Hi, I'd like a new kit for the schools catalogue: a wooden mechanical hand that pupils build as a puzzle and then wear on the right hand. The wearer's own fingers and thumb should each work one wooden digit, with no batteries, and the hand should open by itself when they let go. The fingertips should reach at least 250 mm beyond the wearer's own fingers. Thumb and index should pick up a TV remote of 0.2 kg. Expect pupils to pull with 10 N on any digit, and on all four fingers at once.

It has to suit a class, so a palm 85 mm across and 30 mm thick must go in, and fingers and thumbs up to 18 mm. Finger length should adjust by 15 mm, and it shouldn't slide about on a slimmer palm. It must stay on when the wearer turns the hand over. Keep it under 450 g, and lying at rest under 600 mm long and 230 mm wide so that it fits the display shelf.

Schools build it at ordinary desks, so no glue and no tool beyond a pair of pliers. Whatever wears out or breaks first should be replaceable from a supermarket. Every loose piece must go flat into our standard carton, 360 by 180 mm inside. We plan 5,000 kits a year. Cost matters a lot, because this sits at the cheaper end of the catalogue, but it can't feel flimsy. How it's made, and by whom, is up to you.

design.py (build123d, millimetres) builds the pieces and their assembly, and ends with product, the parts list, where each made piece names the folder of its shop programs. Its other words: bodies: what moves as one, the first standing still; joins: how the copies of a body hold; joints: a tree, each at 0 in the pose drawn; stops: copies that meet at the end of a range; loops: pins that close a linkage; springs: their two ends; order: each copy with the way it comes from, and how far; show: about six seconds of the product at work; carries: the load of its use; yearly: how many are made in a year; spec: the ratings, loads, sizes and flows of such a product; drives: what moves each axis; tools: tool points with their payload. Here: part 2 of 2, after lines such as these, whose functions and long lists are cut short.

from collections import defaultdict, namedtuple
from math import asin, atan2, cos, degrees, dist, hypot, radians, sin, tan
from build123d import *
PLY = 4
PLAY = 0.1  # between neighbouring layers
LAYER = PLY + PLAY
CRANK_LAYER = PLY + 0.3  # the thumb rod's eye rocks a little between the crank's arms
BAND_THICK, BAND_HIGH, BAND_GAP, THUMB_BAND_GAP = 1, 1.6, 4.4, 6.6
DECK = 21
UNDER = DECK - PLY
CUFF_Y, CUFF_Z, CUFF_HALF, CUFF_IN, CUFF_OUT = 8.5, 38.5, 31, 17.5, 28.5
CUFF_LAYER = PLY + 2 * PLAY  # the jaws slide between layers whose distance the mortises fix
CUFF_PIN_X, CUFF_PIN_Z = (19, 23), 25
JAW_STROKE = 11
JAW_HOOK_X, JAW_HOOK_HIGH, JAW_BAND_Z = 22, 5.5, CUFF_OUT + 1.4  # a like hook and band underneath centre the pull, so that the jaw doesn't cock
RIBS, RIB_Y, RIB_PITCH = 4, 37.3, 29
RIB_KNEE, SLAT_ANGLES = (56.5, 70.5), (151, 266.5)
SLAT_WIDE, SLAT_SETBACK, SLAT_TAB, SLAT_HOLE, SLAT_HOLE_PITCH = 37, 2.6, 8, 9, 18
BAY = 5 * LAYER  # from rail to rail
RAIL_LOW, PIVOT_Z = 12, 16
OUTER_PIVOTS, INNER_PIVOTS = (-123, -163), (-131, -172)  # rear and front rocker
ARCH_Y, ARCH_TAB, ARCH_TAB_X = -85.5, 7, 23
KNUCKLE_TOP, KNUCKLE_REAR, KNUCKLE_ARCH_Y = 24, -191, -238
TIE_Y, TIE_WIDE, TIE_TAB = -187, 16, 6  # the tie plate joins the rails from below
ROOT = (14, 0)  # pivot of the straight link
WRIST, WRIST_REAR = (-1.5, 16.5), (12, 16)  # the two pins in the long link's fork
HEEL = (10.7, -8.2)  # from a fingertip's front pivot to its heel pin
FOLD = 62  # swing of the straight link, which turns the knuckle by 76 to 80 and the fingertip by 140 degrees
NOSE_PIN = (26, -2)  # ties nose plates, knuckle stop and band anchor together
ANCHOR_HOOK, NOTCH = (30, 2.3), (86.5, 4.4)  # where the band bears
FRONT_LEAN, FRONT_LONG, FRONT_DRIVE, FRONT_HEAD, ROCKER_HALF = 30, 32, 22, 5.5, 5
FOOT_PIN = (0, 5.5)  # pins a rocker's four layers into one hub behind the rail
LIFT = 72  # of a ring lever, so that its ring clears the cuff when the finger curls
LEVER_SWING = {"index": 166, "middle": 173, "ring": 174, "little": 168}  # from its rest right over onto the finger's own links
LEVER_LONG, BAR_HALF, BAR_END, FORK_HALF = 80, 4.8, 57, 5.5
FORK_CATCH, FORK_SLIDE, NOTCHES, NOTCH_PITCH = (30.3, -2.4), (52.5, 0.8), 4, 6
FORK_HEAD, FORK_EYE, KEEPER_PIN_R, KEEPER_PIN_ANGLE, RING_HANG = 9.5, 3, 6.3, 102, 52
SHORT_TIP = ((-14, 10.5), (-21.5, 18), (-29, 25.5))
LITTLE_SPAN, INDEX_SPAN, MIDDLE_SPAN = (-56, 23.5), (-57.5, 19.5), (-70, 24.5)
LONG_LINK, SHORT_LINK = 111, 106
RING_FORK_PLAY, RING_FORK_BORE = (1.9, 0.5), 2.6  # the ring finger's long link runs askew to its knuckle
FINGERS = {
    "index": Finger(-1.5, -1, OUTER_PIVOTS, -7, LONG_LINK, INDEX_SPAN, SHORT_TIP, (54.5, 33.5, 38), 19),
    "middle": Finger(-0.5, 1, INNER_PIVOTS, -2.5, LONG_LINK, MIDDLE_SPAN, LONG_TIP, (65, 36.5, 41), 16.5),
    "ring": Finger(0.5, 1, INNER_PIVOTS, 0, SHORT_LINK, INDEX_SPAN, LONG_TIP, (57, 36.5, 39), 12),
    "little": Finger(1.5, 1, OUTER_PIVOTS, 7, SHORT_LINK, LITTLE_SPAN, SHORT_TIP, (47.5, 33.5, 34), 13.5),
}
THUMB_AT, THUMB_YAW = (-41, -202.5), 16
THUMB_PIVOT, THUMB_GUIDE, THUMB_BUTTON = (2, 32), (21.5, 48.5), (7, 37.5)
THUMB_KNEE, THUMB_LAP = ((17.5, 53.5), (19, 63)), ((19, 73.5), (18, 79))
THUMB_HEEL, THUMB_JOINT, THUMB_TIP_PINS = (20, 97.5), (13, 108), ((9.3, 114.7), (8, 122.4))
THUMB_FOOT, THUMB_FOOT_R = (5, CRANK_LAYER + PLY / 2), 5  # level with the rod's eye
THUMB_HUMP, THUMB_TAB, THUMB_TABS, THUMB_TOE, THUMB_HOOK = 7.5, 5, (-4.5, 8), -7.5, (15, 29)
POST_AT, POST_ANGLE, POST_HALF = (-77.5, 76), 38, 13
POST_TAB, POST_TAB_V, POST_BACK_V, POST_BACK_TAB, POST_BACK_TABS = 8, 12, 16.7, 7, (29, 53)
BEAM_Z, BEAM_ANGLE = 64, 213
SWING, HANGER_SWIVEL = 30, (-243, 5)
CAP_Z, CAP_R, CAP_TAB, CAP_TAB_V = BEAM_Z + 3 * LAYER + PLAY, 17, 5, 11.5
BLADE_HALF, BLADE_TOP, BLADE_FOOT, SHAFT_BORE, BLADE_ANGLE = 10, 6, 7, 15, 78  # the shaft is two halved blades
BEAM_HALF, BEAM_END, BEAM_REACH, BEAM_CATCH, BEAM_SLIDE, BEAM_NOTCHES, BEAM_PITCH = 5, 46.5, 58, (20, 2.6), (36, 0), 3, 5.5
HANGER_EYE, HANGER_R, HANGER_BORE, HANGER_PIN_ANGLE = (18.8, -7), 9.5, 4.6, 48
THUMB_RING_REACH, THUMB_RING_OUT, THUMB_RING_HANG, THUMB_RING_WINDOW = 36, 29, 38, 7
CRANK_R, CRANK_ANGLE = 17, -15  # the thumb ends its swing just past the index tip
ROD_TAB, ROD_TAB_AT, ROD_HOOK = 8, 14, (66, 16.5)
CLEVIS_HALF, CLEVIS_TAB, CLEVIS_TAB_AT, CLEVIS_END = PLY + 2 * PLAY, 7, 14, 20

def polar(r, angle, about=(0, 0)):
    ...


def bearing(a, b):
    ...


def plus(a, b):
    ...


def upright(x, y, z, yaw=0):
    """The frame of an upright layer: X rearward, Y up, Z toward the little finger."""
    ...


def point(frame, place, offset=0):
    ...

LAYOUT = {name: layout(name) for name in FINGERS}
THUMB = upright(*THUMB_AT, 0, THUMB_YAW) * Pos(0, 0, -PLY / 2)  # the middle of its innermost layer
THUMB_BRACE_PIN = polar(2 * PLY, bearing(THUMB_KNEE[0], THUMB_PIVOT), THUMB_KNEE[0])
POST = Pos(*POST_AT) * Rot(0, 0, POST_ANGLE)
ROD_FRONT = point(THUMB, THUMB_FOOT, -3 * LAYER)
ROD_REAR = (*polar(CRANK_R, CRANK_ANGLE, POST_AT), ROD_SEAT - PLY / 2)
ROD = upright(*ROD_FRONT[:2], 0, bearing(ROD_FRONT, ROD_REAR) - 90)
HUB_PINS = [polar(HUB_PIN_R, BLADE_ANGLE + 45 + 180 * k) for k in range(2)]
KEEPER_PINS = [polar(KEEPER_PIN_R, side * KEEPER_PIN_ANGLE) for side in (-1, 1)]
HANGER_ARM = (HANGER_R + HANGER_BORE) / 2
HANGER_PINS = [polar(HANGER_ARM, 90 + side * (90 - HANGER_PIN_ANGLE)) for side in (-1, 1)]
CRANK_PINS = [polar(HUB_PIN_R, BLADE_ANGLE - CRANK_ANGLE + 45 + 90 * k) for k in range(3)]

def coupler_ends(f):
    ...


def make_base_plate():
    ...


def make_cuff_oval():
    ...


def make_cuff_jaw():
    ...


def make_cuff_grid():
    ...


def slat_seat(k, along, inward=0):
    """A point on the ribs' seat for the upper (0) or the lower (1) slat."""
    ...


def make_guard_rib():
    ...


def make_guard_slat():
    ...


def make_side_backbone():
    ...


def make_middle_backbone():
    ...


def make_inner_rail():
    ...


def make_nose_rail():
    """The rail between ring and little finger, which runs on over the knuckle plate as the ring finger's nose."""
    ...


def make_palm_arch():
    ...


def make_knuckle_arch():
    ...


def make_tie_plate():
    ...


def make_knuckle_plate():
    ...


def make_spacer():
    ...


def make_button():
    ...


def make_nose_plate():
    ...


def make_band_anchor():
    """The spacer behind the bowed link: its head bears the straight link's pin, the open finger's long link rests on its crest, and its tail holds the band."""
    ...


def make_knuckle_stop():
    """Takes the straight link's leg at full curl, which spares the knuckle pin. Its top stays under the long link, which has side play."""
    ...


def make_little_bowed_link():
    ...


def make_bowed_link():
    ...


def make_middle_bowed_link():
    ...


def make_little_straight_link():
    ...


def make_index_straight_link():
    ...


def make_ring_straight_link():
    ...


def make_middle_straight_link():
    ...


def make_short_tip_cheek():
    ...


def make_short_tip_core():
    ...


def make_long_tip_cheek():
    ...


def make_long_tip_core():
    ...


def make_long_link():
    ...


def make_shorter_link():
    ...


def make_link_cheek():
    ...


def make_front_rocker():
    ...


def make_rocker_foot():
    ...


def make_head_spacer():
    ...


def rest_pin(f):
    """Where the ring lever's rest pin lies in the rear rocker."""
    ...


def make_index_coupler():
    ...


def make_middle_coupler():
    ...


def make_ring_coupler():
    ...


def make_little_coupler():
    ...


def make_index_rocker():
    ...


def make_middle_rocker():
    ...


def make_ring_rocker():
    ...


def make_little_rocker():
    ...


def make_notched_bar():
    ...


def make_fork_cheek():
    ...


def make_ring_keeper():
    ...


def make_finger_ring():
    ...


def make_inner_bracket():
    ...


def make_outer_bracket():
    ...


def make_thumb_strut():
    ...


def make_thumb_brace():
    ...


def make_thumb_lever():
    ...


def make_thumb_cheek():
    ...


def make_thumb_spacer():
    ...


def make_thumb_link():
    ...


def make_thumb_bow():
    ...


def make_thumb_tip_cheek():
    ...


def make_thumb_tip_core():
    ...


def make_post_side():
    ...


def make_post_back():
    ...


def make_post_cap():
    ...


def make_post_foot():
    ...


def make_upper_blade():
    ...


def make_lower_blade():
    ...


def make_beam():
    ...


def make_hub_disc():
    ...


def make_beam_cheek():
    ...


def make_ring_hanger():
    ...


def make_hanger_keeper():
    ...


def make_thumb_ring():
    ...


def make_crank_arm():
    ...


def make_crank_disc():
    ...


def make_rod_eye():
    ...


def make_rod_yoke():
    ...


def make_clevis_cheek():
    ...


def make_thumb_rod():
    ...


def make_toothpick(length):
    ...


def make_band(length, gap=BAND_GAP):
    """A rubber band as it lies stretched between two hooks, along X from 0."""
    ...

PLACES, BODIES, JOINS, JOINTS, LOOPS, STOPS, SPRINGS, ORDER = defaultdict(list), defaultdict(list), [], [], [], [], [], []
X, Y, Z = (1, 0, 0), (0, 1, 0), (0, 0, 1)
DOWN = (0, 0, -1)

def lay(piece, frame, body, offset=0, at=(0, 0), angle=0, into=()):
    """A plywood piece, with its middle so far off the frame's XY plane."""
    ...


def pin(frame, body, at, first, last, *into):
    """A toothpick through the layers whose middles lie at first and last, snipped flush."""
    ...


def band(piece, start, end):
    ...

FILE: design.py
def way(frame, direction=Z):
    return tuple((frame * Pos(*direction)).position - frame.position)


def step(copies, source=None, travel=30, **words):
    return {"put": [copies] if isinstance(copies, str) else list(copies), **({"from": source, "travel": travel} if source else {}), **words}


def stack(source, *layers, travel=30):
    return [step(layer, source, travel) for layer in layers]


def hinge(name, on, moves, frame, at, sign=1, offset=0, kind="hinge", **words):
    JOINTS.append({"name": name, "type": kind, "on": on, "moves": moves, "at": point(frame, at, offset), "axis": way(frame, (0, 0, sign)), **words})


def across(y, z=0):
    """The frame of a layer that stands across the hand: X toward the little finger, Y up."""
    return Pos(0, y, z) * Rot(90, 0, 0)


def build_cuff(base):
    frame = across(CUFF_Y, CUFF_Z)
    ovals = [lay("Cuff oval", frame, "frame", k * CUFF_LAYER, into=[base]) for k in (-2, 0, 2)]
    grid = lay("Cuff grid", Pos(0, CUFF_Y, CUFF_Z + CUFF_IN + PLY / 2), "frame", into=ovals)
    pins = {(side * x, up): pin(frame, "frame", (side * x, up * CUFF_PIN_Z), -2 * CUFF_LAYER, 2 * CUFF_LAYER, *ovals) for x in CUFF_PIN_X for side in (-1, 1) for up in (-1, 1)}
    ORDER.extend([step(oval, path=[(0, 0, UNDER + PLY / 2 - CUFF_Z), (0, -120, 0)]) for oval in ovals] + [step(grid, path=[(0, 0, -10), (0, -40, 0)])])
    bands = []
    for row, y in (("front", CUFF_Y - CUFF_LAYER), ("rear", CUFF_Y + CUFF_LAYER)):
        jaws = []
        for name, side in ((f"{row} thumb-side jaw", -1), (f"{row} guard-side jaw", 1)):
            jaw = lay("Cuff jaw", across(y, CUFF_Z) * Rot(0, 90 - 90 * side, 0), name)
            JOINTS.append({"name": name, "type": "slide", "on": "frame", "moves": name, "at": (side * CUFF_PIN_X[0], y, CUFF_Z + CUFF_PIN_Z), "axis": (side, 0, 0), "range": [0, JAW_STROKE]})
            STOPS.extend({"joint": name, "at": end, "between": [jaw, pins[side * x, 1]]} for end, x in zip((JAW_STROKE, 0), CUFF_PIN_X))
            ORDER.append(step(jaw, (side, 0, 0), 70))
            jaws.append((name, side * JAW_HOOK_X))
        bands += [band("Cuff band", *[[name, (x, y, CUFF_Z + up * JAW_BAND_Z)] for name, x in jaws]) for up in (1, -1)]
    ORDER.extend([step(pins.values(), (0, -1, 0)), step(bands, in_place="wound")])  # the bands go on before the backbones cover the lower hooks


def build_guard(base):
    ribs = [lay("Guard rib", across(RIB_Y + k * RIB_PITCH), "frame", into=[base]) for k in range(RIBS)]
    ORDER.append(step(ribs, Z))
    for k, angle in enumerate(SLAT_ANGLES):
        (x, z), (ux, uz), (nx, nz) = slat_seat(k, SLAT_SETBACK + SLAT_WIDE / 2, PLY / 2), polar(1, angle), polar(1, angle + (90, -90)[k])
        frame = Location(Plane((x, RIB_Y + (RIBS - 1) * RIB_PITCH / 2, z), x_dir=(ux, 0, uz), z_dir=(nx, 0, nz)))
        ORDER.append(step(lay("Guard slat", frame, "frame", into=ribs), (nx, 0, nz), 12))


LEVER_AFTER = {name: {"after": {f"{other} lever": LIFT, other: FOLD}} for name, other in (("middle", "ring"), ("ring", "middle"))}
RING_AFTER = {"ring": {"after": {"middle lever": LIFT, "little lever": LIFT}}}


def build_lever(name, frame, head, rest):
    """Notched bar, fork and ring, as a group."""
    f, lever, ring = FINGERS[name], f"{name} lever", f"{name} ring"
    frame = frame * Pos(*head) * Rot(0, 0, f.slope)
    eye = frame * Pos(LEVER_LONG, 0)
    bar = lay("Notched bar", frame, lever)
    cheeks = [lay("Fork cheek", frame, lever, side * LAYER) for side in (-1, 1)]
    keeper = lay("Ring keeper", eye, lever)
    hoop = lay("Finger ring", eye * Rot(0, 0, -RING_HANG) * Rot(90, 0, 0), ring)
    # The wearer sets the fork to any notch of the bar; here it stays in the last one
    pins = [pin(frame, lever, FORK_CATCH, -LAYER, LAYER, *cheeks, bar), pin(frame, lever, FORK_SLIDE, -LAYER, LAYER, *cheeks), *[pin(eye, lever, at, -LAYER, LAYER, *cheeks, keeper) for at in KEEPER_PINS]]
    hinge(lever, f"{name} rear rocker", lever, frame, (0, 0), range=[0, LEVER_SWING[name]], holds_by="hand", **LEVER_AFTER.get(name, {}))
    STOPS.append({"joint": lever, "at": 0, "between": [bar, rest]})
    hinge(ring, lever, ring, eye, (0, 0), range=[0, 2 * RING_HANG], holds_by="hand", **RING_AFTER.get(name, {}))
    STOPS.extend({"joint": ring, "at": end, "between": [hoop, cheeks[0]]} for end in (0, 2 * RING_HANG))
    threaded = {"group": ring, "steps": [step(keeper), step(hoop, X, 20, turn={"at": point(eye, (0, 0)), "axis": X, "angle": RING_HANG - 180})]}
    return {"group": lever, "steps": [threaded, step(cheeks[0]), *stack(X, bar, f"@{ring}", cheeks[1], pins)]}


def build_finger(name, knuckle, nose_rail):
    """One finger with its rockers and ring lever, as a group. Gives its band."""
    f, (plane, link_plane, drive, lever_x, bay_x) = FINGERS[name], LAYOUT[name]
    bowed, straight, tip, link, front, tie, rear = [f"{name} {part}" for part in ("bowed link", "straight link", "tip", "long link", "front rocker", "coupler", "rear rocker")]
    tip_size = "Short" if f.tip == SHORT_TIP else "Long"
    heel, normal = plus(f.span, HEEL), way(plane)

    noses = [lay("Nose plate", plane, "frame", -2 * LAYER, into=[knuckle]), nose_rail if name == "ring" else lay("Nose plate", plane, "frame", LAYER, into=[knuckle])]
    anchor = lay("Band anchor", plane, "frame")
    stop = lay("Knuckle stop", plane, "frame", -LAYER, into=[knuckle])
    bow = lay("Bowed link" if f.span == INDEX_SPAN else f"{name.title()} bowed link", plane, bowed)
    bar = lay(f"{name.title()} straight link", plane, straight, -LAYER)
    filler = lay("Spacer", plane, "frame", -LAYER)
    nose_pins = [pin(plane, "frame", at, -2 * LAYER, LAYER, *noses, *cores) for at, cores in (((0, 0), []), (ROOT, [anchor]), (NOSE_PIN, [anchor, stop]))]
    layers = [lay(f"{tip_size} tip {kind}", plane, tip, k * LAYER, f.span) for k, kind in zip((-2, -1, 0, 1), ("cheek", "core", "core", "cheek"))]
    tip_pins = [pin(plane, tip, plus(f.span, at), -2 * LAYER, LAYER, *layers) for at in f.tip] + [pin(plane, tip, at, -2 * LAYER, LAYER, layers[0], layers[3]) for at in (f.span, heel)]

    fork = 2 * LAYER + sum(RING_FORK_PLAY) * (name == "ring")
    rod = lay("Long link" if f.link == LONG_LINK else "Shorter link", link_plane, link)
    cheek = lay("Link cheek", link_plane, link, -fork)
    washer = lay("Spacer", link_plane, link, -fork / 2, WRIST_REAR)
    fork_pins = [pin(link_plane, link, at, -fork, 0, rod, cheek) for at in (WRIST, WRIST_REAR)]

    bay, lever_plane = upright(bay_x, 0, 0), upright(lever_x, 0, 0)
    rear_pivot, front_pivot = [(y, PIVOT_Z) for y in f.pivots]
    rear_pin, head_pin = coupler_ends(f)
    front_rocker = bay * Pos(*front_pivot) * Rot(0, 0, FRONT_LEAN)
    fronts = [lay("Front rocker", front_rocker, front, k * LAYER) for k in (-1.5, 1.5)]
    front_feet = [lay("Rocker foot", front_rocker, front, k * LAYER) for k in (-0.5, 0.5)]
    head = lay("Head spacer", bay, front, -f.side * LAYER / 2, head_pin)
    front_pins = [pin(front_rocker, front, at, -1.5 * LAYER, 1.5 * LAYER, *fronts, *cores) for at, cores in (((0, FRONT_LONG), [head]), ((0, FRONT_DRIVE), []), (FOOT_PIN, front_feet))]
    strap_copy = lay(f"{name.title()} coupler", lever_plane, tie, 0, head_pin, bearing(head_pin, rear_pin))
    rocker = lever_plane * Pos(*rear_pivot) * Rot(0, 0, f.rocker[2])
    rears = [lay(f"{name.title()} rocker", rocker, rear, side * LAYER) for side in (-1, 1)]
    rear_feet = [lay("Rocker foot", rocker, rear, k * LAYER) for k in (0, -2 * f.side)]
    rear_pins = [*[pin(rocker, rear, at, -LAYER, LAYER, *rears) for at in (rest_pin(f), (0, f.rocker[1]), (0, f.rocker[0]))],
                 pin(rocker, rear, FOOT_PIN, -2 * f.side * LAYER, f.side * LAYER, *rears, *rear_feet)]

    hinge(rear, "frame", rear, lever_plane, rear_pivot, -1)
    hinge(front, "frame", front, bay, front_pivot, -1)
    hinge(tie, rear, tie, lever_plane, rear_pin)
    LOOPS.append({"between": [tie, front], "at": point(lever_plane, head_pin), "axis": X})
    # The ring drives the finger through its rockers; the range is given at the straight link, where the stops act
    hinge(name, "frame", straight, plane, ROOT, -1, -LAYER, range=[0, FOLD], after={f"{name} lever": LIFT})
    STOPS.extend([{"joint": name, "at": 0, "between": [rod, anchor]}, {"joint": name, "at": FOLD, "between": [bar, stop]}])
    hinge(link, straight, link, plane, WRIST, 1, -LAYER)
    sliding = {"type": "slot", "along": X, "axis": Z}
    LOOPS.append({"between": [front, link], "at": drive, **(sliding if f.yaw else {"axis": X})})
    hinge(f"{name} knuckle", "frame", bowed, plane, (0, 0), -1)
    hinge(tip, bowed, tip, plane, f.span, -1)
    LOOPS.append({"between": [tip, straight], "at": point(plane, heel, -LAYER), "axis": normal})
    lever = build_lever(name, lever_plane, polar(f.rocker[0], 90 + f.rocker[2], rear_pivot), rear_pins[0])

    steps = [lever, step(bar), *stack(tuple(-v for v in normal), layers[0]), *stack(normal, layers[1], layers[2], bow, layers[3], tip_pins),
             step([filler, stop], DOWN), step(anchor, normal), step(noses[0], tuple(-v for v in normal)),
             step(cheek, tuple(-v for v in normal)), step(washer, Z), step(rod, Z), step(fork_pins, way(link_plane)),
             step(fronts[0], (-1, 0, 0)), step(head, Z), step(strap_copy, Z), *stack(X, *front_feet, fronts[1], front_pins),
             step(rears[0], (-1, 0, 0)), step(f"@{name} lever", Z), *stack(X, rear_feet[0], rears[1]), step(rear_feet[1], DOWN), step(rear_pins, X),
             *stack(normal, noses[1], nose_pins, travel=20)]
    ORDER.extend([{"group": f"{name} finger", "steps": steps}, step(f"@{name} finger", Z, 110)])
    return band("Finger band", ["frame", point(plane, ANCHOR_HOOK)], [link, point(link_plane, NOTCH)])


def build_hand(base):
    rail = lambda piece, k, *into: lay(piece, upright(k * BAY, 0, 0), "frame", into=into)
    knuckle = lay("Knuckle plate", Pos(0, 0, KNUCKLE_TOP - PLY / 2), "frame")
    tie = lay("Tie plate", Pos(0, TIE_Y, RAIL_LOW - PLY / 2), "frame")
    middle, inner, nose_rail = rail("Middle backbone", 0, base, knuckle, tie), rail("Inner rail", -1, knuckle, tie), rail("Nose rail", 1, knuckle)
    sides = [rail("Side backbone", k, base, knuckle, tie) for k in (-2, 2)]
    arches = [lay("Palm arch", across(ARCH_Y), "frame", into=[base]), lay("Knuckle arch", across(KNUCKLE_ARCH_Y), "frame", into=[knuckle])]
    centre = upright(0, 0, 0)
    ORDER.extend([step(middle, DOWN), step(knuckle, Z), step(inner, DOWN)])
    bands = [build_finger(name, knuckle, nose_rail) for name in ("ring", "middle")]
    ORDER.extend([step([pin(centre, "frame", (y, PIVOT_Z), -BAY, BAY, inner, middle, nose_rail) for y in INNER_PIVOTS], X, 50), step(sides, DOWN), step([*arches, tie], DOWN)])
    for name, side, walls in (("index", -1, (inner, sides[0])), ("little", 1, (nose_rail, sides[1]))):
        bands.append(build_finger(name, knuckle, nose_rail))
        ORDER.append(step([pin(centre, "frame", (y, PIVOT_Z), side * BAY, 2 * side * BAY, *walls) for y in OUTER_PIVOTS], (side, 0, 0)))
    return knuckle, bands


def build_thumb(knuckle):
    """The wooden thumb, counted in layers from its inner side."""
    layer = lambda piece, body, k, at=(0, 0), into=(): lay(piece, THUMB, body, -k * LAYER, at, into=into)
    through = lambda body, at, first, last, *into: pin(THUMB, body, at, -first * LAYER, -last * LAYER, *into)
    strut, button = layer("Thumb strut", "frame", 0), layer("Button", "frame", -1, THUMB_BUTTON)
    inner, outer = layer("Inner bracket", "frame", 2, into=[knuckle]), layer("Outer bracket", "frame", 5, into=[knuckle])
    filler = layer("Spacer", "frame", 1, THUMB_PIVOT)
    lever, link, brace, packer, cheek = [layer(f"Thumb {piece}", "thumb", k) for piece, k in (("lever", 3), ("link", 3), ("brace", 4), ("spacer", 4), ("cheek", 5))]
    bow = layer("Thumb bow", "thumb bow", 1)
    tips = [layer("Thumb tip core" if k % 2 else "Thumb tip cheek", "thumb tip", k) for k in range(5)]
    main_pins = [*[through("thumb", at, 3, 5, lever, brace, cheek) for at in THUMB_KNEE], through("thumb", THUMB_BRACE_PIN, 4, 5, brace, cheek),
                 *[through("thumb", at, 3, 5, link, packer, cheek) for at in THUMB_LAP]]
    tip_pins = [*[through("thumb tip", at, 0, 4, *tips) for at in THUMB_TIP_PINS], *[through("thumb tip", at, 0, 4, *tips[::2]) for at in (THUMB_HEEL, THUMB_JOINT)]]
    base_pins = [through("frame", THUMB_PIVOT, 0, 5, strut, inner, outer), through("frame", THUMB_GUIDE, 0, 2, strut, inner), through("frame", THUMB_BUTTON, -1, 2, button, strut, inner)]
    inward, outward = way(THUMB), way(THUMB, DOWN)
    steps = [step(cheek), *stack(inward, [brace, packer], [lever, link]), *stack(outward, main_pins, [outer, tips[4]]),
             *stack(inward, tips[3], [inner, tips[2]], [filler, bow, tips[1]], [strut, tips[0]], tip_pins + base_pins, button)]
    ORDER.extend([{"group": "thumb", "steps": steps}, step("@thumb", Z, 40)])
    hinge("thumb base", "frame", "thumb", THUMB, THUMB_PIVOT, 1, -4 * LAYER)
    hinge("thumb bow", "frame", "thumb bow", THUMB, THUMB_GUIDE, 1, -LAYER)
    hinge("thumb tip", "thumb bow", "thumb tip", THUMB, THUMB_JOINT, 1, -LAYER)
    LOOPS.append({"between": ["thumb tip", "thumb"], "at": point(THUMB, THUMB_HEEL, -3 * LAYER), "axis": inward})


def build_post(base):
    """Post, shaft, beam, thumb ring, crank and rod. Gives the thumb's band."""
    axis, beam = Pos(*POST_AT), Pos(*POST_AT, BEAM_Z) * Rot(0, 0, BEAM_ANGLE)
    foot = lay("Post foot", POST, "frame", UNDER - PLY / 2)
    sides = [lay("Post side", POST * upright(side * POST_HALF, 0, 0), "frame", into=[base, foot]) for side in (-1, 1)]
    back = lay("Post back", POST * across(POST_BACK_V), "frame", into=sides)
    cap = lay("Post cap", POST, "frame", CAP_Z, into=sides)
    blades = [lay(piece, axis * Rot(0, 0, BLADE_ANGLE + turn) * across(0), "shaft") for piece, turn in (("Lower blade", 0), ("Upper blade", 90))]
    bars = [lay("Beam", beam, "shaft", k * LAYER, into=blades) for k in (0, 1)]
    cheeks = [lay("Beam cheek", beam, "shaft", k * LAYER) for k in (-1, 2)]
    hub, button = lay("Hub disc", axis, "shaft", BEAM_Z + 2 * LAYER, into=blades[1:]), lay("Button", axis, "shaft", CAP_Z + LAYER + PLAY)
    filler = lay("Spacer", beam, "shaft", 0, (BEAM_REACH, 0))
    # The wearer sets the cheeks to any notch of the beam; here they stay in the first one
    beam_pins = [pin(beam, "shaft", BEAM_CATCH, -LAYER, 2 * LAYER, *cheeks, *bars), *[pin(beam, "shaft", at, -LAYER, 2 * LAYER, *cheeks) for at in (BEAM_SLIDE, (BEAM_REACH, 0))],
                 *[pin(axis, "shaft", at, BEAM_Z, BEAM_Z + 2 * LAYER, *bars, hub) for at in HUB_PINS]]
    button_pin = pin(axis, "shaft", (0, 0), BEAM_Z + 2 * LAYER, CAP_Z + LAYER + PLAY, blades[1], button)

    swivel = Pos(*point(beam, (BEAM_REACH, 0), LAYER))
    eye = swivel * Pos(*HANGER_EYE)
    hanger, keeper = lay("Ring hanger", swivel, "hanger"), lay("Hanger keeper", eye, "hanger", LAYER)
    keeper_pins = [pin(eye, "hanger", at, 0, LAYER, hanger, keeper) for at in HANGER_PINS]
    arm = eye * Pos(HANGER_ARM, 0) * across(0)
    hoop = lay("Thumb ring", arm, "thumb ring", angle=-THUMB_RING_HANG)

    turning = axis * Rot(0, 0, CRANK_ANGLE)
    levels = [PLY / 2 + k * CRANK_LAYER for k in range(3)]
    discs = [lay(piece, turning, "shaft", z, into=blades) for piece, z in zip(("Crank arm", "Crank disc", "Crank arm"), levels)]
    crank_pins = [*[pin(turning, "shaft", at, levels[0], levels[2], *discs) for at in CRANK_PINS], pin(turning, "shaft", (CRANK_R, 0), levels[0], levels[2], *discs[::2])]
    rod = lay("Thumb rod", ROD, "thumb rod")
    rod_eye = lay("Rod eye", Pos(*ROD_REAR) * Rot(0, 0, bearing(ROD_FRONT, ROD_REAR)), "thumb rod", into=[rod])
    yoke = lay("Rod yoke", Pos(*ROD_FRONT) * Rot(0, 0, 90 + THUMB_YAW), "thumb rod", into=[rod])
    clevis = upright(*ROD_FRONT[:2], 0, THUMB_YAW)
    clevis_cheeks = [lay("Clevis cheek", clevis, "thumb rod", side * CLEVIS_HALF, into=[yoke]) for side in (-1, 1)]
    foot_pin = pin(clevis, "thumb rod", (0, THUMB_FOOT[1]), -CLEVIS_HALF, CLEVIS_HALF, *clevis_cheeks)

    hinge("thumb", "frame", "shaft", axis, (0, 0), 1, DECK, range=[0, SWING])
    STOPS.extend([{"joint": "thumb", "at": 0, "between": [bars[0], sides[0]]}, {"joint": "thumb", "at": SWING, "between": [discs[2], sides[1]]}])
    hinge("hanger", "shaft", "hanger", swivel, (0, 0), range=list(HANGER_SWIVEL), holds_by="hand")
    hinge("thumb ring", "hanger", "thumb ring", arm, (0, 0), slack=True, holds_by="hand")
    hinge("thumb rod", "shaft", "thumb rod", Pos(*ROD_REAR), (0, 0), kind="ball")
    LOOPS.append({"between": ["thumb rod", "thumb"], "at": ROD_FRONT, "axis": way(clevis), "type": "ball"})

    ringed = {"group": "hanger", "steps": [step(hanger), step(hoop, Y, 30, turn={"at": point(eye, (0, 0)), "axis": Z, "angle": 90}), *stack(Z, keeper, keeper_pins)]}
    ORDER.extend([
        {"group": "beam", "steps": [ringed, step(cheeks[0]), *stack(Z, [bars[0], filler], bars[1], "@hanger", [cheeks[1], hub], beam_pins)]},
        {"group": "shaft", "steps": [step(blades[0]), step(blades[1], Z, 75), step("@beam", Z)]}, step("@shaft", Z, 40),
        {"group": "post", "steps": [step(sides[0]), step([back, cap], way(POST, X)), step(sides[1], way(POST, X))]}, step("@post", Z, 80),
        step(foot, DOWN), *stack(Z, button_pin, button), *stack(DOWN, discs[2], discs[1]),
        {"group": "rod", "steps": [step(rod), step([rod_eye, yoke], DOWN), step(clevis_cheeks, Z)]}, step("@rod", DOWN), *stack(DOWN, discs[0], crank_pins), step(foot_pin, way(clevis, DOWN))])
    return band("Thumb band", ["frame", point(THUMB, THUMB_HOOK, -5 * LAYER)], ["thumb rod", point(ROD, ROD_HOOK)])


def build():
    base = lay("Base plate", Pos(0, 0, DECK - PLY / 2), "frame")
    ORDER.append(step(base))
    build_cuff(base)
    knuckle, bands = build_hand(base)
    build_thumb(knuckle)
    bands.append(build_post(base))
    build_guard(base)
    ORDER.append(step(bands, in_place="wound"))  # each is stretched over its two hooks


build()
FINGER_BAND = dist(ANCHOR_HOOK, NOTCH)
THUMB_BAND = dist(SPRINGS[-1]["from"][1], SPRINGS[-1]["to"][1])


def copies(piece, shape):
    return [place * shape for place in PLACES[piece]]


if __name__ == "__main__":
    assembly = Compound(children=[
        *copies("Base plate", make_base_plate()),  # Base plate
        *copies("Cuff oval", make_cuff_oval()),  # Cuff oval
        *copies("Cuff grid", make_cuff_grid()),  # Cuff grid
        *copies("Cuff jaw", make_cuff_jaw()),  # Cuff jaw
        *copies("Knuckle plate", make_knuckle_plate()),  # Knuckle plate
        *copies("Tie plate", make_tie_plate()),  # Tie plate
        *copies("Middle backbone", make_middle_backbone()),  # Middle backbone
        *copies("Inner rail", make_inner_rail()),  # Inner rail
        *copies("Nose rail", make_nose_rail()),  # Nose rail
        *copies("Side backbone", make_side_backbone()),  # Side backbone
        *copies("Palm arch", make_palm_arch()),  # Palm arch
        *copies("Knuckle arch", make_knuckle_arch()),  # Knuckle arch
        *copies("Nose plate", make_nose_plate()),  # Nose plate
        *copies("Band anchor", make_band_anchor()),  # Band anchor
        *copies("Knuckle stop", make_knuckle_stop()),  # Knuckle stop
        *copies("Bowed link", make_bowed_link()),  # Bowed link
        *copies("Ring straight link", make_ring_straight_link()),  # Ring straight link
        *copies("Spacer", make_spacer()),  # Spacer
        *copies("Long tip cheek", make_long_tip_cheek()),  # Long tip cheek
        *copies("Long tip core", make_long_tip_core()),  # Long tip core
        *copies("Shorter link", make_shorter_link()),  # Shorter link
        *copies("Link cheek", make_link_cheek()),  # Link cheek
        *copies("Front rocker", make_front_rocker()),  # Front rocker
        *copies("Rocker foot", make_rocker_foot()),  # Rocker foot
        *copies("Head spacer", make_head_spacer()),  # Head spacer
        *copies("Ring coupler", make_ring_coupler()),  # Ring coupler
        *copies("Ring rocker", make_ring_rocker()),  # Ring rocker
        *copies("Notched bar", make_notched_bar()),  # Notched bar
        *copies("Fork cheek", make_fork_cheek()),  # Fork cheek
        *copies("Ring keeper", make_ring_keeper()),  # Ring keeper
        *copies("Finger ring", make_finger_ring()),  # Finger ring
        *copies("Middle bowed link", make_middle_bowed_link()),  # Middle bowed link
        *copies("Middle straight link", make_middle_straight_link()),  # Middle straight link
        *copies("Long link", make_long_link()),  # Long link
        *copies("Middle coupler", make_middle_coupler()),  # Middle coupler
        *copies("Middle rocker", make_middle_rocker()),  # Middle rocker
        *copies("Index straight link", make_index_straight_link()),  # Index straight link
        *copies("Short tip cheek", make_short_tip_cheek()),  # Short tip cheek
        *copies("Short tip core", make_short_tip_core()),  # Short tip core
        *copies("Index coupler", make_index_coupler()),  # Index coupler
        *copies("Index rocker", make_index_rocker()),  # Index rocker
        *copies("Little bowed link", make_little_bowed_link()),  # Little bowed link
        *copies("Little straight link", make_little_straight_link()),  # Little straight link
        *copies("Little coupler", make_little_coupler()),  # Little coupler
        *copies("Little rocker", make_little_rocker()),  # Little rocker
        *copies("Thumb strut", make_thumb_strut()),  # Thumb strut
        *copies("Button", make_button()),  # Button
        *copies("Inner bracket", make_inner_bracket()),  # Inner bracket
        *copies("Outer bracket", make_outer_bracket()),  # Outer bracket
        *copies("Thumb lever", make_thumb_lever()),  # Thumb lever
        *copies("Thumb link", make_thumb_link()),  # Thumb link
        *copies("Thumb brace", make_thumb_brace()),  # Thumb brace
        *copies("Thumb spacer", make_thumb_spacer()),  # Thumb spacer
        *copies("Thumb cheek", make_thumb_cheek()),  # Thumb cheek
        *copies("Thumb bow", make_thumb_bow()),  # Thumb bow
        *copies("Thumb tip cheek", make_thumb_tip_cheek()),  # Thumb tip cheek
        *copies("Thumb tip core", make_thumb_tip_core()),  # Thumb tip core
        *copies("Post foot", make_post_foot()),  # Post foot
        *copies("Post side", make_post_side()),  # Post side
        *copies("Post back", make_post_back()),  # Post back
        *copies("Post cap", make_post_cap()),  # Post cap
        *copies("Lower blade", make_lower_blade()),  # Lower blade
        *copies("Upper blade", make_upper_blade()),  # Upper blade
        *copies("Beam", make_beam()),  # Beam
        *copies("Beam cheek", make_beam_cheek()),  # Beam cheek
        *copies("Hub disc", make_hub_disc()),  # Hub disc
        *copies("Ring hanger", make_ring_hanger()),  # Ring hanger
        *copies("Hanger keeper", make_hanger_keeper()),  # Hanger keeper
        *copies("Thumb ring", make_thumb_ring()),  # Thumb ring
        *copies("Crank arm", make_crank_arm()),  # Crank arm
        *copies("Crank disc", make_crank_disc()),  # Crank disc
        *copies("Thumb rod", make_thumb_rod()),  # Thumb rod
        *copies("Rod eye", make_rod_eye()),  # Rod eye
        *copies("Rod yoke", make_rod_yoke()),  # Rod yoke
        *copies("Clevis cheek", make_clevis_cheek()),  # Clevis cheek
        *copies("Guard rib", make_guard_rib()),  # Guard rib
        *copies("Guard slat", make_guard_slat()),  # Guard slat
        *copies("Toothpick 8_1", make_toothpick(8.1)),  # Toothpick 8_1
        *copies("Toothpick 12_2", make_toothpick(12.2)),  # Toothpick 12_2
        *copies("Toothpick 12_4", make_toothpick(12.4)),  # Toothpick 12_4
        *copies("Toothpick 12_6", make_toothpick(12.6)),  # Toothpick 12_6
        *copies("Toothpick 14_6", make_toothpick(14.6)),  # Toothpick 14_6
        *copies("Toothpick 16_3", make_toothpick(16.3)),  # Toothpick 16_3
        *copies("Toothpick 20_4", make_toothpick(20.4)),  # Toothpick 20_4
        *copies("Toothpick 20_8", make_toothpick(20.8)),  # Toothpick 20_8
        *copies("Toothpick 24_5", make_toothpick(24.5)),  # Toothpick 24_5
        *copies("Toothpick 45", make_toothpick(45)),  # Toothpick 45
        *copies("Cuff band", make_band(2 * JAW_HOOK_X)),  # Cuff band
        *copies("Finger band", make_band(FINGER_BAND)),  # Finger band
        *copies("Thumb band", make_band(THUMB_BAND, THUMB_BAND_GAP)),  # Thumb band
    ])


def bought(piece):
    if piece.startswith("Toothpick"):
        length = piece.split()[1].replace("_", ".")
        return {"bought": f"birch toothpick 2 x 65, snipped to {length}", "material": "beech", "finish": "maple"}
    return {"bought": "rubber band No. 10, 32 mm free length laid flat, 1.6 x 1", "material": "rubber NR", "finish": "#d0202c rubber"}


def curl(share, *names):
    """The wearer's fingers draw their rings back and up."""
    return {joint: share * angle for name in names for joint, angle in ((name, FOLD), (f"{name} lever", FIST_LIFT[name]))}


PAYLOAD, RING_PULL = 0.2, 10  # a remote control, kg; a finger's pull, N

FIST_LIFT = {"index": 60, "middle": 60, "ring": 57, "little": 72}
PINCH_FOLD, PINCH_SWING = 54.5, 27  # the tips of index and thumb meet here, short of their stops
PINCH = {**curl(PINCH_FOLD / FOLD, "index"), "thumb": PINCH_SWING}
JAWS = [joint["name"] for joint in JOINTS if joint["type"] == "slide"]

product = {
    "name": "Wearable plywood mechanical hand",
    "yearly": 5000,
    "pieces": {piece: bought(piece) if piece.startswith("Toothpick") or piece.endswith(" band") else {"folder": piece.lower().replace(" ", "_"), "material": "plywood", "finish": "plywood"} for piece in PLACES},
    "bodies": dict(BODIES),
    "joins": JOINS,
    "joints": JOINTS,
    "loops": LOOPS,
    "stops": STOPS,
    "springs": SPRINGS,
    "order": ORDER,
    "drives": [],  # the wearer's hand is the only power
    # It pinches between thumb and index; the other fingers close round what is long or wide
    "tools": [{"on": "Short tip cheek-1", "at": point(LAYOUT["index"].plane, plus(INDEX_SPAN, SHORT_TIP[1]), -2 * LAYER), "payload_kg": PAYLOAD}],
    "carries": [{"on": ["Long tip cheek-1", "Long tip cheek-3"], "newtons": 10 * PAYLOAD}],
    "show": [
        {"move": dict.fromkeys(JAWS, JAW_STROKE), "seconds": 0.5},
        {"move": dict.fromkeys(JAWS, JAW_STROKE / 2), "seconds": 0.3},
        {"move": {**curl(1, *FINGERS), **PINCH, "hanger": -20}, "seconds": 1.4},
        {"move": {**curl(0, "index"), "thumb": SWING}, "seconds": 0.7},
        {"move": {**curl(0, *FINGERS), "thumb": 0, "hanger": 0}, "seconds": 1.1},
        {"move": PINCH, "seconds": 1},
        {"move": {**curl(0, "index"), "thumb": 0, **dict.fromkeys(JAWS, 0)}, "seconds": 1},
    ],
    "spec": {
        "size": [205, 540, None],
        "grams": 380,
        "loads": [{"on": "Finger ring-3", "newtons": RING_PULL, "way": Y}, {"on": "Thumb ring-1", "newtons": RING_PULL, "way": X}],
    },
}
